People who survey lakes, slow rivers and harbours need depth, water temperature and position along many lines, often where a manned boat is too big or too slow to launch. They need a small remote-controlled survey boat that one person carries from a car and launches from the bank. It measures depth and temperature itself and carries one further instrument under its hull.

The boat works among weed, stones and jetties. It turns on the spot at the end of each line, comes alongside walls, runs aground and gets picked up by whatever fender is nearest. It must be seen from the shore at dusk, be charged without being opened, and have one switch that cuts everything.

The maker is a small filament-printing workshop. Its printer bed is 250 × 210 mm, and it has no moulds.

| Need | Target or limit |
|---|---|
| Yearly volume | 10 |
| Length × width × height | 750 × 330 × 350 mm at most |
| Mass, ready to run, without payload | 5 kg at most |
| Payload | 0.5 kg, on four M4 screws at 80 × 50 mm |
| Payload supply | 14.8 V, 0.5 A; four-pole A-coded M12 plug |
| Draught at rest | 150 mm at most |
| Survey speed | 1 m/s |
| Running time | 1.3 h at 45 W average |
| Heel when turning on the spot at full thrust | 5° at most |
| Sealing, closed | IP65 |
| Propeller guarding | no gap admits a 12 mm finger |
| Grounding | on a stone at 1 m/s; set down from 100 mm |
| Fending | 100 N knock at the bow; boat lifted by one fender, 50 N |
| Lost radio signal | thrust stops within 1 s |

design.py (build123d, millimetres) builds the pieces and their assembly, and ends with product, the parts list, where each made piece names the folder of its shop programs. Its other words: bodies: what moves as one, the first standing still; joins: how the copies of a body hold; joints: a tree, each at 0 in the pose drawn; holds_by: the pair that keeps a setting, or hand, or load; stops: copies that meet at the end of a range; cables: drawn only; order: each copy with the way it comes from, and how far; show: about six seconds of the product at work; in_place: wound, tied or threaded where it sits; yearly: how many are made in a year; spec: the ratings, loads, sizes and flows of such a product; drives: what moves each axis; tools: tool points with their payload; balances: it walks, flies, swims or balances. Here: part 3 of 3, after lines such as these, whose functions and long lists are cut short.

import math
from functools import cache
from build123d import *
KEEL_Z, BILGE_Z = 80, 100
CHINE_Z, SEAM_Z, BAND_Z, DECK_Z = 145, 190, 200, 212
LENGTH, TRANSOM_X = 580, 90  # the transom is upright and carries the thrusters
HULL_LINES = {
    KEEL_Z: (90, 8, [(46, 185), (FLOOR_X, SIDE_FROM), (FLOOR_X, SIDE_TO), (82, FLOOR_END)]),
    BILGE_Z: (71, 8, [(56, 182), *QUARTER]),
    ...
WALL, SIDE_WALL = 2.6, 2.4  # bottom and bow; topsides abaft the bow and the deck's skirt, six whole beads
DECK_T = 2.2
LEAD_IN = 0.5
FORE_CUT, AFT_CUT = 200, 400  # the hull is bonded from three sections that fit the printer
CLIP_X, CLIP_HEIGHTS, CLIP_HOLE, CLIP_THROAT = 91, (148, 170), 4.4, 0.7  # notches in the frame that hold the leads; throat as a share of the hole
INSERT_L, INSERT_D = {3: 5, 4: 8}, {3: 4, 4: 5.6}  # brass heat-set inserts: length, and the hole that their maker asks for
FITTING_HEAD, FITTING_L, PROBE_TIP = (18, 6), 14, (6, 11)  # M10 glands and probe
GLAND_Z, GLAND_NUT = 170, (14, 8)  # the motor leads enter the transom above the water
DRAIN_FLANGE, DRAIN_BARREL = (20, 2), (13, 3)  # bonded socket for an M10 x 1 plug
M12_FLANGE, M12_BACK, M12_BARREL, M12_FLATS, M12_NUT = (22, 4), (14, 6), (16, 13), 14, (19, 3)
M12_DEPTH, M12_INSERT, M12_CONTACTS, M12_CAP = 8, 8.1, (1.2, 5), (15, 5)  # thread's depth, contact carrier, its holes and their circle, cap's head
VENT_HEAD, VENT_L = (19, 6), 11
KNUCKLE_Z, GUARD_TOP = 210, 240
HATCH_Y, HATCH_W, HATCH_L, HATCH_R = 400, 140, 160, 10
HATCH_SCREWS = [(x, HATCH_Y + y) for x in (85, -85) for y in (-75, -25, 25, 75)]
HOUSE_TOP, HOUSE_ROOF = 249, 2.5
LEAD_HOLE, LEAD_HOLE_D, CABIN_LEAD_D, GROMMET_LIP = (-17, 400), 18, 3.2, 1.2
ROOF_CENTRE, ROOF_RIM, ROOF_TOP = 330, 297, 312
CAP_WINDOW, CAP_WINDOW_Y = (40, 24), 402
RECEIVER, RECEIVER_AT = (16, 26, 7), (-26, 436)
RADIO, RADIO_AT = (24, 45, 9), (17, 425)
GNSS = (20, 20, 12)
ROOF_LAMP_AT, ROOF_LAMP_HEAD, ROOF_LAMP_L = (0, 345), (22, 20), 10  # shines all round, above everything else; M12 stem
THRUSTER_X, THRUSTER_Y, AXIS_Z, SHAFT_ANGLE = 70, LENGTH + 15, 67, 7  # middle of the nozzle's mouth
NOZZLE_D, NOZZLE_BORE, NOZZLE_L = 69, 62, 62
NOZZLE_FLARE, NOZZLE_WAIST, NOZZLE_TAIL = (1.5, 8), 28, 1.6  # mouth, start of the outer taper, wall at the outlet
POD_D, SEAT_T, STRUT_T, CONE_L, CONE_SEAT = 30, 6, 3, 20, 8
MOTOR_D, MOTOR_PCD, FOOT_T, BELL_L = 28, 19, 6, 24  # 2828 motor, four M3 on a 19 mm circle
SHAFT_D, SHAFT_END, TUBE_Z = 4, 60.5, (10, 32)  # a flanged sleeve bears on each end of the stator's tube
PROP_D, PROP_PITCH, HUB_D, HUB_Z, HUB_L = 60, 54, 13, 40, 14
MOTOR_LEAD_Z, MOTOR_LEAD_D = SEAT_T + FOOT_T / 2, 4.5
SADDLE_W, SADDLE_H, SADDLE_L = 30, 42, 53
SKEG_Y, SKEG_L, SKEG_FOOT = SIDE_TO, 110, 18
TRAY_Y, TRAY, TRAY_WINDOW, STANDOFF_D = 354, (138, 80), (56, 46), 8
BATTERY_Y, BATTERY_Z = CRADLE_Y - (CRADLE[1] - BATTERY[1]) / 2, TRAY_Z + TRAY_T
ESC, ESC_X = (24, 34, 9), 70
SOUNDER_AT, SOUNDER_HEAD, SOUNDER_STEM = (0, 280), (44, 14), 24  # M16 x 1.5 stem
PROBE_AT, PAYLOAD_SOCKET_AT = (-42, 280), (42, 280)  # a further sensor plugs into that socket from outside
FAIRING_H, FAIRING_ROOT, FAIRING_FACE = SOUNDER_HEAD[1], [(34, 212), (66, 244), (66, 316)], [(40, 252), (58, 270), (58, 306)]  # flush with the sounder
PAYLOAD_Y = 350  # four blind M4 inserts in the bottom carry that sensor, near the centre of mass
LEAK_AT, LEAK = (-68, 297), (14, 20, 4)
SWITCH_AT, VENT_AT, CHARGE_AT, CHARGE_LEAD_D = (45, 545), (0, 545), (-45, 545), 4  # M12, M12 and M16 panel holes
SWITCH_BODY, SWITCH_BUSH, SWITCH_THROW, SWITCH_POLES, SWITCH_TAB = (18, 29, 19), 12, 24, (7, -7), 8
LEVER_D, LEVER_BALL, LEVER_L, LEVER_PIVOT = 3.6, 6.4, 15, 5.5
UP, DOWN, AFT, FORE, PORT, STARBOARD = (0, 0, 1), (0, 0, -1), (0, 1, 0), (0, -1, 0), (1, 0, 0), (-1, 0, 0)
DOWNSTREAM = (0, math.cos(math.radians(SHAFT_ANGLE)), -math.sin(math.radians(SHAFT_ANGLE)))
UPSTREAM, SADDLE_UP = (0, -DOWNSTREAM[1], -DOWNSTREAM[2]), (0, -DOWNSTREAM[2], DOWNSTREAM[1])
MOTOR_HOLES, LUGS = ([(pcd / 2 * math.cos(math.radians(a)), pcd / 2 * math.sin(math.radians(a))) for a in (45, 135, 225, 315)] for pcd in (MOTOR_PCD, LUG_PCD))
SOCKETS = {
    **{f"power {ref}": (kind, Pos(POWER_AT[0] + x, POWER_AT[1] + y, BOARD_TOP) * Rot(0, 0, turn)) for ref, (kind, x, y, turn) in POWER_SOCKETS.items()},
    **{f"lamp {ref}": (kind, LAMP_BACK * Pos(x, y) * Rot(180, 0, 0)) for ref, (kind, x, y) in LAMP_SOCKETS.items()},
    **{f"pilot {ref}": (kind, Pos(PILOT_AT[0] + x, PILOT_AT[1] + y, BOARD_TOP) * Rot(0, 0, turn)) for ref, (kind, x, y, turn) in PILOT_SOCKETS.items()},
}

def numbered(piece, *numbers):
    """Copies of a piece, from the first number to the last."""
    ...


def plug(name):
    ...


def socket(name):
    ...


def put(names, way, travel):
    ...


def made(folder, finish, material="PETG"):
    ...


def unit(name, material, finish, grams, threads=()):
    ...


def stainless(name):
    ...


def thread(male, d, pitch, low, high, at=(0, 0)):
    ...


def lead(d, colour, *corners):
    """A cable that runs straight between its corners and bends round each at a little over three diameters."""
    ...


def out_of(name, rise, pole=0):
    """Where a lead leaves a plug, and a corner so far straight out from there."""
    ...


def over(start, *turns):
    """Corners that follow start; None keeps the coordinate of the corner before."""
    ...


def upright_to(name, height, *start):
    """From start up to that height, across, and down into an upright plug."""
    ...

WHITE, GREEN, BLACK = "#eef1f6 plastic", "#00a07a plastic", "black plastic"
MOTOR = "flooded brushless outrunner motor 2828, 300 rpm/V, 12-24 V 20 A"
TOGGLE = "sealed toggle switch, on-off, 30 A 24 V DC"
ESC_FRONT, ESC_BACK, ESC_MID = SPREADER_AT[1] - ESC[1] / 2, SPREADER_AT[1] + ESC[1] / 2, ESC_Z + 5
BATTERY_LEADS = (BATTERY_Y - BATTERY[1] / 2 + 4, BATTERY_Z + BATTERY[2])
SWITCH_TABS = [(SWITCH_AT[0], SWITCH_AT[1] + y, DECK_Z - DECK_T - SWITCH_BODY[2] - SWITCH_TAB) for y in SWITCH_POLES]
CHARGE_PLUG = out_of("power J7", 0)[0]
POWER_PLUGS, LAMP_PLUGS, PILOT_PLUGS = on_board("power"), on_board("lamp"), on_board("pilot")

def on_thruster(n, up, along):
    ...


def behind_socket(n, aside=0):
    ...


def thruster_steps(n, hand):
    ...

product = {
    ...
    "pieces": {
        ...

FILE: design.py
        "Starboard sponson": made("starboard_sponson", WHITE),
        "Deck bow": made("deck_bow", WHITE),
        "Deck middle": made("deck_middle", WHITE),
        "Deck stern": made("deck_stern", WHITE),
        "Hatch upstand": made("hatch_upstand", WHITE),
        "Sensor fairing": made("sensor_fairing", WHITE),
        "Buoyancy block": made("buoyancy_block", "light blue foam", "foam"),
        "Pedestal": made("pedestal", BLACK),
        "Plate bracket": made("plate_bracket", GREEN),
        "Guard plate": made("guard_plate", WHITE),
        "Port bow guard": made("port_bow_guard", GREEN),
        "Starboard bow guard": made("starboard_bow_guard", GREEN),
        "Port side guard": made("port_side_guard", GREEN),
        "Starboard side guard": made("starboard_side_guard", GREEN),
        "Deckhouse": made("deckhouse", GREEN),
        "Hatch gasket": made("hatch_gasket", "dark grey foam", "foam"),  # self-adhesive closed-cell EPDM sponge
        "Cabin": made("cabin", WHITE),
        "Cabin gasket": made("cabin_gasket", "dark grey foam", "foam"),  # self-adhesive closed-cell EPDM sponge
        "Cabin roof": made("cabin_roof", WHITE),
        "Antenna cap": made("antenna_cap", GREEN),
        "Wing pane": made("wing_pane", "#c3d2a6 plastic", "acrylic"),
        "Side pane": made("side_pane", "#c3d2a6 plastic", "acrylic"),
        "Lamp pane": made("lamp_pane", "clear", "acrylic"),
        "Lamp reflector": made("lamp_reflector", "#b4bd6a plastic"),
        "Lamp board": made("lamp_board", "white plastic", "FR4"),
        "Nozzle": made("nozzle", BLACK),
        "Outlet grille": made("outlet_grille", BLACK),
        "Nose cone": made("nose_cone", BLACK),
        "Thruster mount": made("thruster_mount", BLACK),
        "Skeg": made("skeg", BLACK),
        "Electronics tray": made("electronics_tray", GREEN),
        "Battery tray": made("battery_tray", GREEN),
        "Battery pad": made("battery_pad", "light blue foam", "foam"),
        "Heat spreader": made("heat_spreader", "aluminium", "aluminium 5052-H32"),
        "Power board": made("power_board", "green plastic", "FR4"),
        "Motor stator": unit(MOTOR, "aluminium 6061-T6", "black paint", 38, [thread(False, 3, 0.5, SEAT_T, SEAT_T + FOOT_T, at) for at in MOTOR_HOLES]),
        "Motor rotor": unit(MOTOR, "stainless steel 316", "stainless steel", 30, [thread(True, SHAFT_D, 0.7, HUB_Z + HUB_L - 4, SHAFT_END)]),
        "Sleeve bearing": unit("flanged plain bearing 4 x 6 x 6, flange 9 x 1, water-lubricated polymer", "acetal (POM)", "light grey plastic", 0.2),
        "Thrust washer": unit("shim washer DIN 988 4 x 8 x 0.5", "stainless steel 316", "stainless steel", 0.15),
        "Shaft clip": stainless("DIN6799 3.2"),
        "Drive pin": stainless("ISO2338 1.5x10"),
        "Port propeller": unit("three-blade propeller 60 x 54, right hand, 4 mm bore", "PC", "dark grey plastic", 6),
        "Starboard propeller": unit("three-blade propeller 60 x 54, left hand, 4 mm bore", "PC", "dark grey plastic", 6),
        "Propeller nut": stainless("ISO10511 M4"),
        "Speed controller": unit("reversible brushless speed controller 30 A, 7-17 V, with its own current sensor, current limit set to 8 A, and stall cut-off", "aluminium 6061-T6", "blue paint", 24),
        "Battery": unit("lithium polymer battery 4S 14.8 V 5 Ah, 142 x 48 x 38, with thermistor and a protection board that balances its cells", "PVC", "#27406e plastic", 500),
        "Battery strap": unit("hook-and-loop webbing strap 20 x 250", "fabric", "black fabric", 4),
        "Autopilot": unit("conformal-coated autopilot board 5 V 1.5 W with motion sensor, card logger and outputs limited to 1 A, 30.5 mm holes", "FR4", "black paint", 12),
        "Satellite receiver": unit("GNSS receiver with patch antenna and compass, 5 V 0.2 W", "ABS", "beige plastic", 9),
        "Control receiver": unit("2.4 GHz control receiver with built-in antenna, 5 V 0.3 W", "ABS", BLACK, 5),
        "Data radio": unit("868 MHz data radio with built-in antenna, 5 V 1 W", "ABS", "dark grey plastic", 16),
        "Lamp": unit("white LED 3535 with 6 mm smoked lens, 3 V 40 mA", "PC", "#46545c plastic", 0.2),
        "Roof lamp": unit("sealed all-round white LED lamp 40 lm with opal lens, 5 V 0.5 W, M12 stem, IP67", "PC", WHITE, 10, [thread(True, 12, 1, 0, ROOF_LAMP_L)]),
        "Echo sounder": unit("through-hull echo sounder 200 kHz, 5 V 0.5 W, serial output, M16 stem", "PVC", BLACK, 85, [thread(True, 16, 1.5, 0, SOUNDER_STEM)]),
        "Temperature probe": unit("through-hull temperature probe, 5 V, M10", "stainless steel 316", "stainless steel", 20, [thread(True, 10, 1.5, 0, FITTING_L)]),
        "Leak sensor": unit("bilge leak sensor, 5 V", "ABS", "red plastic", 3),
        "Penetrator": unit("cable gland M10 with compression seal for 4.5 mm cable, IP68", "aluminium 6061-T6", "red paint", 8, [thread(True, 10, 1.5, 0, FITTING_L)]),
        "Drain socket": unit("flanged drain socket for an M10 x 1 plug", "brass C360", "brass", 5, [thread(False, 10, 1, 0, DRAIN_FLANGE[1] + DRAIN_BARREL[1])]),
        "Drain plug": unit("drain plug M10 x 1 with hexagon socket", "acetal (POM)", BLACK, 2.5, [thread(True, 10, 1, 0, DRAIN_FLANGE[1] + DRAIN_BARREL[1] + 1)]),
        # the two codings take no plug of each other's; each is drawn as one keyway
        **{name: unit(f"female panel socket M12, 4-pole, {kind}, IP68, rear mounting M16 x 1.5 with flats, with leads", "brass C360", "nickel", 20, [thread(True, M12_BARREL[0], 1.5, 0, M12_BARREL[1]), thread(False, 12, 1, M12_BARREL[1] - M12_DEPTH - LEAD_IN, M12_BARREL[1])])
           for name, kind in (("Charge socket", "T-coded, 12 A a pole"), ("Payload socket", "A-coded, 4 A a pole"))},
        "Socket cap": unit("screw plug M12 x 1 for a female socket, with its seal, IP68", "PA6", BLACK, 1.5, [thread(True, 12, 1, -M12_DEPTH, 0)]),

        "Socket nut": unit("flat lock nut M16 x 1.5, 19 across flats, 3 thick", "brass C360", "nickel", 3, [thread(False, M12_BARREL[0], 1.5, 0, M12_NUT[1])]),
        "Lead grommet": unit("slit grommet for an 18 mm hole and a 3 mm cable", "rubber EPDM", "black rubber", 2),
        "Vent": unit("membrane vent plug M12, IP67", "PA6", "light grey plastic", 3, [thread(True, 12, 1, 0, VENT_L)]),
        "Main switch": unit(TOGGLE, "PA6-GF30", BLACK, 24, [thread(True, 12, 1, 0, SWITCH_BUSH)]),
        "Switch lever": unit(TOGGLE, "stainless steel 304", "stainless steel", 3),
        **{f"{kind} {part}": unit(f"{kind} {what} {amps} A", "PA6", "yellow plastic", grams) for kind, amps, grams in (("XT60", 30, 4), ("XT30", 15, 1.5)) for part, what in (("socket", "board connector"), ("plug", "cable connector"))},
        **{f"GH{n} {part}": unit(f"JST GH {n}-way {what} 1 A", "PA6", "beige plastic", 0.3) for n in (2, 4, 6, 10) for part, what in (("socket", "board connector"), ("plug", "cable connector"))},
        **{f"Mini-Fit {part}": unit(f"Mini-Fit Sr 2-way {what} 50 A", "PA6", BLACK, 7) for part, what in (("socket", "board connector"), ("plug", "cable connector"))},
        **{f"VH2 {part}": unit(f"JST VH 2-way {what} 10 A", "PA6", "white plastic", 0.8) for part, what in (("socket", "board connector"), ("plug", "cable connector"))},
        "Fuse socket": unit("board holder for a mini blade, 30 A", "PA6", BLACK, 2),
        "Fuse": unit("mini blade fuse 25 A 32 V", "PA6", "white plastic", 0.6),
        "Branch fuse": unit("mini blade fuse 10 A 32 V", "PA6", "red plastic", 0.6),
        "Guard screw": {"bought": "ISO7045 M6x16", "material": "PA6", "finish": WHITE, "grams": 1},  # nylon, tightened to 0.4 N m, about 350 N
        "Guard nut": {"bought": "ISO4032 M6", "material": "PA6", "finish": WHITE, "grams": 0.4},
        "Dowel": stainless("ISO2338 4x12"),
        "Plate screw": stainless("ISO7380 M4x35"),
        "Hatch screw": stainless("ISO10642 M3x12"),
        # the six kinds of screw on thrusters and skegs have a nylon locking patch; drawn plain
        "Mount screw": stainless("ISO7380 M4x12"),
        "Saddle screw": stainless("ISO7380 M4x12"),
        "Skeg screw": stainless("ISO10642 M4x12"),
        "Cone screw": stainless("ISO4762 M3x12"),
        "Motor screw": stainless("ISO4762 M3x10"),
        "Grille screw": stainless("ISO4762 M3x8"),
        "Cabin screw": stainless("ISO4762 M3x8"),
        "Tray screw": stainless("ISO4762 M3x8"),
        "Board screw": stainless("ISO4762 M3x6"),
        "Fitting nut": {"bought": "ISO4035 M10", "material": "aluminium 6061-T6", "finish": "red paint", "grams": 2},
        "Fitting washer": stainless("ISO7089 M10"),
        "Sounder washer": {"bought": "ISO7089 M16", "material": "PA6", "finish": BLACK, "grams": 1.6},
        "Panel nut": {"bought": "ISO4035 M12x1", "material": "PA6-GF30", "finish": BLACK, "grams": 1.4},
        "Sounder nut": {"bought": "ISO4035 M16x1.5", "material": "PA6", "finish": BLACK, "grams": 3},
        "Fitting seal": {"bought": "ORING 11x1.5", "material": "rubber NBR"},
        "Panel seal": {"bought": "ORING 13x1.5", "material": "rubber NBR"},
        "Socket seal": {"bought": "ORING 17x1.5", "material": "rubber NBR"},
        "Sounder seal": {"bought": "ORING 20x2", "material": "rubber NBR"},
        **{f"{where} insert": {"bought": "INSERT M3x5"} for where in ("Hatch", "Cabin", "Hull", "Board")},
        **{f"{where} insert": unit("brass heat-set insert, thread M4, 8 long, 6.3 over the knurl, for a 5.6 hole", "brass C360", "brass", 0.9, [thread(False, 4, 0.7, -INSERT_L[4], 0)]) for where in ("Deck", "Mount", "Saddle", "Skeg", "Payload")},
        **{f"{where} insert": {"bought": "INSERT M3x4"} for where in ("Nozzle", "Grille")},
    },
    "bodies": {
        "hull": ["Hull middle-1"],
        **{f"{hand} rotor": [f"Motor rotor-{n}", f"Shaft clip-{n}", *numbered("Thrust washer", 2 * n - 1, 2 * n), f"Drive pin-{n}", f"{hand.title()} propeller-1", f"Propeller nut-{n}"] for n, hand in ((1, "port"), (2, "starboard"))},
        "switch lever": ["Switch lever-1"],
    },
    "joins": [
        *[[f"{layer} middle-1", f"{layer} {end}-1", "glue"] for layer in ("Hull", "Deck") for end in ("bow", "stern")],
        *[[f"Hull {part}-1", f"Deck {part}-1", "glue"] for part in ("bow", "middle", "stern")],
        *[[f"{side} sponson-1", f"Hull {part}-1", "glue"] for side in ("Port", "Starboard") for part in ("middle", "stern")],
        ["Hatch upstand-1", "Deck middle-1", "glue"], ["Hatch upstand-1", "Deck stern-1", "glue"], ["Sensor fairing-1", "Hull middle-1", "glue"],
        *[[dowel, "Hull middle-1", "glue"] for dowel in numbered("Dowel", 1, 4)],
        ["Buoyancy block-1", "Hull bow-1", "glue"], ["Buoyancy block-2", "Buoyancy block-1", "glue"],
        ["Buoyancy block-3", "Hull middle-1", "glue"], ["Buoyancy block-4", "Buoyancy block-3", "glue"],
        *[[name, "Cabin-1", "glue"] for name in ("Cabin roof-1", "Antenna cap-1", "Lamp reflector-1", *numbered("Wing pane", 1, 2), *numbered("Side pane", 1, 2))],
        ["Lamp pane-1", "Lamp reflector-1", "glue"], ["Lamp reflector-1", "Cabin roof-1", "glue"],
        # receivers, radio and leak sensor sit on double-sided tape, and peel off to be changed
        ["Satellite receiver-1", "Antenna cap-1", "glue"], ["Control receiver-1", "Deckhouse-1", "glue"], ["Data radio-1", "Deckhouse-1", "glue"],
        ["Leak sensor-1", "Hull middle-1", "glue"],
        ["Hatch gasket-1", "Deckhouse-1", "glue"], ["Cabin gasket-1", "Cabin-1", "glue"], ["Battery pad-1", "Battery tray-1", "glue"],
        ["Drain socket-1", "Hull stern-1", "glue"], ["Drain socket-2", "Deck bow-1", "glue"],
        # the fittings in the bottom are bedded in polyurethane sealant, which fills their bores and locks their nuts
        *[[name, "Hull middle-1", "glue"] for name in ("Echo sounder-1", "Temperature probe-1", "Payload socket-1")],
        *[[f"Speed controller-{n}", f"Heat spreader-{n}", "glue"] for n in (1, 2)],  # heat-conducting tape
        *[[strap, held, "tie"] for strap in numbered("Battery strap", 1, 2) for held in ("Battery-1", "Battery tray-1")],  # closed by hook and loop
        *[[f"Sleeve bearing-{n}", f"Motor stator-{(n + 1) // 2}", "press"] for n in range(1, 5)],
        *[[f"Drive pin-{n}", f"Motor rotor-{n}", "press"] for n in (1, 2)],
        *[[f"Shaft clip-{n}", f"Motor rotor-{n}", "snap"] for n in (1, 2)],
        *[[lamp, "Lamp board-1", "solder"] for lamp in numbered("Lamp", 1, 4)],
        *[[socket(name), "Lamp board-1", "solder"] for name in LAMP_PLUGS],
        *[[socket(name), "Power board-1", "solder"] for name in POWER_PLUGS],
        *[[plug(name), socket(name), "press"] for name in SOCKETS],  # XT plugs and fuses hold by their sprung contacts, GH, VH and Mini-Fit plugs by a latch; drawn size on size
        # the inserts are knurled and melted in; drawn at the size of their holes
        *[[f"Hatch insert-{n}", "Deck middle-1" if y < AFT_CUT else "Deck stern-1", "press"] for n, (_, y) in enumerate(HATCH_SCREWS, 1)],
        *[[name, host, "press"] for piece, first, last, host in (
            ("Deck insert", 1, 4, "Deck bow-1"), ("Deck insert", 5, 6, "Deck middle-1"), ("Mount insert", 1, 8, "Hull stern-1"), ("Skeg insert", 1, 8, "Hull stern-1"), ("Payload insert", 1, 4, "Hull middle-1"),
            ("Hull insert", 1, 4, "Hull middle-1"), ("Hull insert", 5, 12, "Hull stern-1"), ("Board insert", 1, 8, "Electronics tray-1"),
            ("Cabin insert", 1, 6, "Cabin-1"), ("Cabin insert", 7, 8, "Lamp reflector-1"), ("Nozzle insert", 1, 1, "Nozzle-1"), ("Nozzle insert", 2, 2, "Nozzle-2"),
            ("Saddle insert", 1, 4, "Nozzle-1"), ("Saddle insert", 5, 8, "Nozzle-2"), ("Grille insert", 1, 4, "Nozzle-1"), ("Grille insert", 5, 8, "Nozzle-2"),
        ) for name in numbered(piece, first, last)],
    ],
    "joints": [
        *[{"name": f"{hand} propeller", "type": "hinge", "on": "hull", "moves": f"{hand} rotor", "at": on_thruster(n, 0, TUBE_Z[1]), "axis": DOWNSTREAM} for n, hand in enumerate(("port", "starboard"))],
        {"name": "main switch", "type": "hinge", "on": "hull", "moves": "switch lever", "at": [*SWITCH_AT, DECK_Z - DECK_T + LEVER_PIVOT], "axis": STARBOARD, "range": [0, SWITCH_THROW], "holds_by": ["Main switch-1", "Switch lever-1"]},  # on at 0
    ],
    "stops": [{"joint": "main switch", "at": angle, "between": ["Switch lever-1", "Main switch-1"]} for angle in (0, SWITCH_THROW)],
    # 300 rpm/V is 0.032 N m/A: 4.7 A rated, limited to 8 A; 4400 rpm unloaded at 14.8 V
    "drives": [{"joint": f"{hand} propeller", "by": [f"Motor stator-{n}", f"Motor rotor-{n}"], "rated": 0.15, "peak": 0.25, "speed": 26400, "brake": False} for n, hand in ((1, "port"), (2, "starboard"))],
    "tools": [{"on": "Hull middle-1", "at": [0, PAYLOAD_Y, KEEL_Z], "payload_kg": 0.5}],  # sensors, screwed to the payload inserts
    "balances": True,  # it floats; ashore it rests on its skegs and forefoot
    # 14.8 V, 17 A: battery, XT60 J1, 25 A fuse F1, Mini-Fit J2 and the main switch (the stop: it cuts drives and control), shunt, then a 10 A fuse
    #   (F2, F3) and an XT30 (J3, J4) for each speed controller (30 A; each measures its current and holds it to 8 A), with a three-core lead to its motor.
    #   A fouled thruster blows only its own fuse. The motors have no brake and no encoder. Their cores end at the controllers in staggered
    #   2 mm bullet plugs that pass the slackened gland, the mount and the nozzle; not drawn
    # 5 V, 1 A of 3 A: 2 A fuse F4, reverse diode and step-down converter on the power board, 1.5 A resettable fuse F5, J5 (with battery volts and amps)
    #   to the autopilot, whose outputs are limited to 1 A. It sends throttle to both controllers (rising over one second), feeds and reads sounder, probe and leak sensor,
    #   and reaches the lamp board by one ten-core lead with a service loop. The lamp board lights the four lamps and the roof lamp, and passes 5 V and signals on
    #   to the satellite receiver, control receiver and data radio.
    # Payload, 14.8 V, 0.5 A: from behind the main switch, 0.75 A resettable fuse F6, J6, two poles of the socket in the bottom; its other two go to a serial
    #   port of the autopilot.
    # Charging, 16.8 V, 4 A, with the hatch shut: deck socket (two poles each for plus and minus), J7, 6.3 A fuse F7, diode D3, F1, XT60, battery. The diode
    #   and a bleed resistor keep the deck socket dead. No cell tap leaves the battery: its own board balances the cells, and cuts off when its thermistor is hot.
    "cables": [
        *[lead(3.4, colour, *over(out_of("power J1", 22, pole), (None, BATTERY_LEADS[0], None), (None, None, BATTERY_LEADS[1]))) for pole, colour in ((1, "red"), (-1, "black"))],
        *[lead(3.4, "red", *over(out_of("power J2", 0, pole)[:1], (None, None, z), (CLIP_X, 378, None), (None, 425, None), (*tab[:2], None), tab)) for pole, z, tab in zip((1, -1), CLIP_HEIGHTS, SWITCH_TABS)],
        lead(2.6, "red", *over(out_of("power J3", 19, 1), (ESC_X, 394, None), (None, None, ESC_MID), (None, ESC_FRONT, None))),
        lead(2.6, "black", *over(out_of("power J3", 14, -1), (ESC_X + 6, 386, None), (None, None, ESC_MID), (None, ESC_FRONT, None))),
        lead(2.6, "red", *over(out_of("power J4", 21, 1), (-ESC_X, 394, None), (None, None, ESC_MID), (None, ESC_FRONT, None))),
        lead(2.6, "black", *over(out_of("power J4", 17, -1), (-ESC_X - 6, 386, None), (None, None, ESC_MID), (None, ESC_FRONT, None))),
        *[lead(MOTOR_LEAD_D, "black", *over([on_thruster(n, up, MOTOR_LEAD_Z) for up in (MOTOR_D / 2, SADDLE_H + 20)], (None, LENGTH + 42, GLAND_Z), (None, 530, None), (None, 480, ESC_MID), (None, ESC_BACK, None))) for n in (0, 1)],
        lead(CHARGE_LEAD_D, "orange", *over([behind_socket(0)], (None, None, CLIP_HEIGHTS[0]), (-CLIP_X, 525, None), (None, CHARGE_PLUG.Y, None), (CHARGE_PLUG.X, None, None), CHARGE_PLUG)),
        lead(2, "red", *upright_to("power J6", 122, behind_socket(1, 3))),
        lead(2, "green", *upright_to("pilot payload", 135, behind_socket(1, -3))),
        lead(2.5, "grey", *upright_to("pilot power", 130, out_of("power J5", 0)[0])),
        lead(2, "white", *over(out_of("pilot port", 22), (-28, 390, None), (36, None, None), (ESC_X - 7, 402, None), (None, None, ESC_MID), (None, ESC_FRONT, None))),
        lead(2, "white", *over(out_of("pilot starboard", 19), (-ESC_X + 7, 400, None), (None, None, ESC_MID), (None, ESC_FRONT, None))),
        lead(2.5, "black", *upright_to("pilot sounder", 128, (*SOUNDER_AT, KEEL_Z + SOUNDER_STEM))),
        lead(2.5, "black", *upright_to("pilot probe", 124, (*PROBE_AT, KEEL_Z + FITTING_L))),
        lead(2, "blue", *upright_to("pilot leak", 119, (*LEAK_AT, KEEL_Z + WALL + LEAK[2]))),
        lead(CABIN_LEAD_D, "grey", *over(out_of("pilot cabin", 0)[:1], (None, None, CLIP_HEIGHTS[1]), (-CLIP_X, 378, None), (None, 500, None), (LEAD_HOLE[0], None, None), (None, LEAD_HOLE[1], None), (None, None, out_of("lamp J1", 0)[0].Z), out_of("lamp J1", 0)[0])),
        lead(2.5, "grey", *over(out_of("lamp J2", 14), (0, 376, None), (None, CAP_WINDOW_Y - GNSS[1] / 2, None))),
        lead(2, "grey", *over(out_of("lamp J3", 16), (RECEIVER_AT[0] - 6, 385, HOUSE_TOP + 14), (RECEIVER_AT[0], 410, HOUSE_TOP + 4), (None, RECEIVER_AT[1] - RECEIVER[1] / 2, None))),
        lead(2, "grey", *over(out_of("lamp J4", 22), (None, 386, HOUSE_TOP + 5), (None, RADIO_AT[1] - RADIO[1] / 2, None))),
        lead(2, "grey", *over(out_of("lamp J5", 14), (*ROOF_LAMP_AT, None), (None, None, ROOF_TOP - ROOF_LAMP_L))),
    ],
    "order": [
        {"put": ["Hull middle-1"]},
        put(numbered("Hull insert", 1, 4), UP, 120),
        put(numbered("Payload insert", 1, 4), DOWN, 15),
        put(numbered("Dowel", 1, 2), FORE, 15),
        put(numbered("Dowel", 3, 4), AFT, 15),
        put("Hull bow-1", FORE, 20),
        put("Hull stern-1", AFT, 20),
        put(numbered("Hull insert", 5, 12), UP, 120),
        put([*numbered("Mount insert", 1, 8), "Drain socket-1"], AFT, 15),
        put(numbered("Skeg insert", 1, 8), DOWN, 15),
        put(["Buoyancy block-1", "Buoyancy block-3"], UP, 100),
        put(["Buoyancy block-2", "Buoyancy block-4"], UP, 100),
        put([*numbered("Fitting seal", 1, 2), "Fitting seal-4"], AFT, 10),
        put([*numbered("Penetrator", 1, 2), "Drain plug-1"], AFT, 20),
        put(numbered("Fitting washer", 1, 2), FORE, 15),
        put(numbered("Fitting nut", 1, 2), FORE, 15),
        put(["Fitting seal-3", "Sounder seal-1"], DOWN, 10),
        put(["Temperature probe-1", "Echo sounder-1"], DOWN, 30),
        put(["Fitting washer-3", "Sounder washer-1", "Socket seal-2", "Leak sensor-1"], UP, 120),
        put(["Fitting nut-3", "Sounder nut-1", "Payload socket-1"], UP, 120),
        put("Socket nut-2", DOWN, 15),
        put(["Socket cap-2", "Sensor fairing-1"], DOWN, 20),
        put(numbered("Skeg", 1, 2), DOWN, 10),
        put(numbered("Skeg screw", 1, 8), DOWN, 20),
        *thruster_steps(1, "port"),
        *thruster_steps(2, "starboard"),
        {"group": "power board", "steps": [{"put": ["Power board-1"]}, put([socket(name) for name in POWER_PLUGS], UP, 10)]},
        {"group": "electronics", "steps": [
            {"put": ["Electronics tray-1"]},
            put(numbered("Board insert", 1, 8), UP, 10),
            put("@power board", UP, 10),
            put("Autopilot-1", UP, 10),
            put(numbered("Board screw", 1, 8), UP, 25),
        ]},
        put("@electronics", UP, 110),
        put(["Battery tray-1", *numbered("Heat spreader", 1, 2)], UP, 110),
        put(numbered("Tray screw", 1, 12), UP, 110),
        put([*numbered("Speed controller", 1, 2), "Battery pad-1"], UP, 100),
        {"group": "after deck", "steps": [
            {"put": ["Deck stern-1"]},
            put(["Panel seal-1", "Socket seal-1"], DOWN, 25),
            put("Panel seal-2", UP, 10),
            put(["Main switch-1", "Switch lever-1"], DOWN, 40),
            put("Charge socket-1", DOWN, 35),
            put(["Vent-1", "Panel nut-1", "Socket nut-1"], UP, 35),
            put("Panel nut-2", DOWN, 25),
            put("Socket cap-1", UP, 15),
        ]},
        put("Deck middle-1", UP, 15),
        put("Deck bow-1", UP, 15),
        put("@after deck", UP, 25),
        put([*numbered("Deck insert", 1, 6), *numbered("Hatch insert", 1, 8), "Drain socket-2"], UP, 15),
        put("Hatch upstand-1", UP, 15),
        put("Fitting seal-5", UP, 10),
        put("Drain plug-2", UP, 15),
        put("Port sponson-1", PORT, 15),
        put("Starboard sponson-1", STARBOARD, 15),
        put(["Pedestal-1", "Plate bracket-1"], UP, 15),
        {"group": "fenders", "steps": [
            {"put": ["Guard plate-1"]},
            put(["Port side guard-1", "Starboard side guard-1"], UP, 8),
            put(["Port bow guard-1", "Starboard bow guard-1"], UP, 8),
            put(numbered("Guard screw", 1, 8), UP, 20),
            put(numbered("Guard nut", 1, 8), DOWN, 12),
        ]},
        {"put": ["@fenders"], "path": [[0, 0, 10], [0, -300, 0]]},
        put(numbered("Plate screw", 1, 6), UP, 40),
        {"put": ["Battery-1"], "path": [[0, 0, 50], [0, HATCH_Y - BATTERY_Y, 0], [0, 0, 80]]},
        {"put": numbered("Battery strap", 1, 2), "in_place": "tied"},
        {"group": "lamps", "steps": [
            {"put": ["Lamp reflector-1"]},
            put("Lamp pane-1", FORE, 5),
            put(numbered("Cabin insert", 7, 8), AFT, 10),
            {"group": "lamp board", "steps": [{"put": ["Lamp board-1"]}, put(numbered("Lamp", 1, 4), FORE, 5), put([socket(name) for name in LAMP_PLUGS], AFT, 5)]},
            put("@lamp board", AFT, 10),
            put(numbered("Cabin screw", 7, 8), AFT, 15),
        ]},
        {"group": "cabin", "steps": [
            {"put": ["Cabin-1"]},
            put(numbered("Cabin insert", 1, 6), DOWN, 10),
            put("Cabin gasket-1", DOWN, 10),
            put("@lamps", UP, 45),
            put([plug(name) for name in LAMP_PLUGS], AFT, 8),
            put(numbered("Wing pane", 1, 2), FORE, 5),
            put("Side pane-1", PORT, 5),
            put("Side pane-2", STARBOARD, 5),
            {"group": "roof", "steps": [
                {"put": ["Cabin roof-1"]},
                put("Panel seal-3", UP, 10),
                put("Roof lamp-1", UP, 20),
                put("Panel nut-3", DOWN, 25),
            ]},
            put("@roof", UP, 10),
            {"group": "antenna", "steps": [{"put": ["Antenna cap-1"]}, put("Satellite receiver-1", DOWN, 5)]},
            put("@antenna", UP, 25),
        ]},
        {"group": "hatch", "steps": [
            {"put": ["Deckhouse-1"]},
            put(["Control receiver-1", "Data radio-1"], UP, 10),
            put("@cabin", UP, 20),
            put(numbered("Cabin screw", 1, 6), DOWN, 45),
            put("Lead grommet-1", DOWN, 45),
            put("Hatch gasket-1", DOWN, 10),
        ]},
        put([plug(name) for name in POWER_PLUGS + PILOT_PLUGS], UP, 110),
        put("@hatch", UP, 40),
        put(numbered("Hatch screw", 1, 8), UP, 50),
    ],
    "show": [
        {"light": True, "seconds": 0.5},
        {"move": {"port propeller": -1440, "starboard propeller": 1440}, "seconds": 2.5, "steady": True},  # ahead along a survey line
        {"move": {"port propeller": -2160, "starboard propeller": 720}, "seconds": 1.5, "steady": True},  # turning on the spot
        {"move": {"port propeller": -2880, "starboard propeller": 1440}, "seconds": 1.5, "steady": True},  # the next line
        {"move": {"main switch": SWITCH_THROW}, "seconds": 0.5},  # off
        {"light": False, "seconds": 0.3},
    ],
    "spec": {"grams": 3750, "volts": 14.8, "watts": 45, "run_hours": 1.3, "ip": 65, "loads": [
        {"on": "Motor stator-1", "newtons": 25, "way": UPSTREAM, "at": on_thruster(0, 0, SEAT_T)},  # full thrust
        {"on": "Nozzle-1", "newtons": 100, "way": STARBOARD, "at": [THRUSTER_X + NOZZLE_D / 2, *on_thruster(0, 0, NOZZLE_WAIST)[1:]]},  # from here on brief knocks and a hand's force, not lasting loads
        {"on": "Skeg-1", "newtons": 460, "way": UP, "at": [THRUSTER_X, SKEG_Y - SKEG_FOOT, 0]},  # set down from 10 cm
        {"on": "Skeg-2", "newtons": 100, "way": PORT, "at": [-THRUSTER_X, SKEG_Y - SKEG_FOOT / 2, 0]},  # swung onto a stone
        {"on": "Sensor fairing-1", "newtons": 500, "way": UP, "at": [0, FAIRING_FACE[0][1], KEEL_Z - FAIRING_H]},  # riding over a stone at 1 m/s
        {"on": "Hull middle-1", "newtons": 100, "way": UP, "at": [0, TRAY_Y, KEEL_Z]},
        {"on": "Hull bow-1", "newtons": 100, "way": AFT, "at": [0, HULL_LINES[CHINE_Z][0] - HULL_LINES[CHINE_Z][1], CHINE_Z]},
        {"on": "Port bow guard-1", "newtons": 100, "way": STARBOARD, "at": [68, 49, KNUCKLE_Z]},  # from about 50 N the guard lies on the hull's belt
        {"on": "Port side guard-1", "newtons": 50, "way": UP, "at": [122, 206, KNUCKLE_Z]},  # the boat lifted by one guard
        {"on": "Cabin roof-1", "newtons": 100, "way": DOWN, "at": [0, ROOF_CENTRE, ROOF_TOP]},
        {"on": "Deck stern-1", "newtons": 100, "way": DOWN, "at": [SWITCH_AT[0] / 2, SWITCH_AT[1], DECK_Z]},
    ]},
}
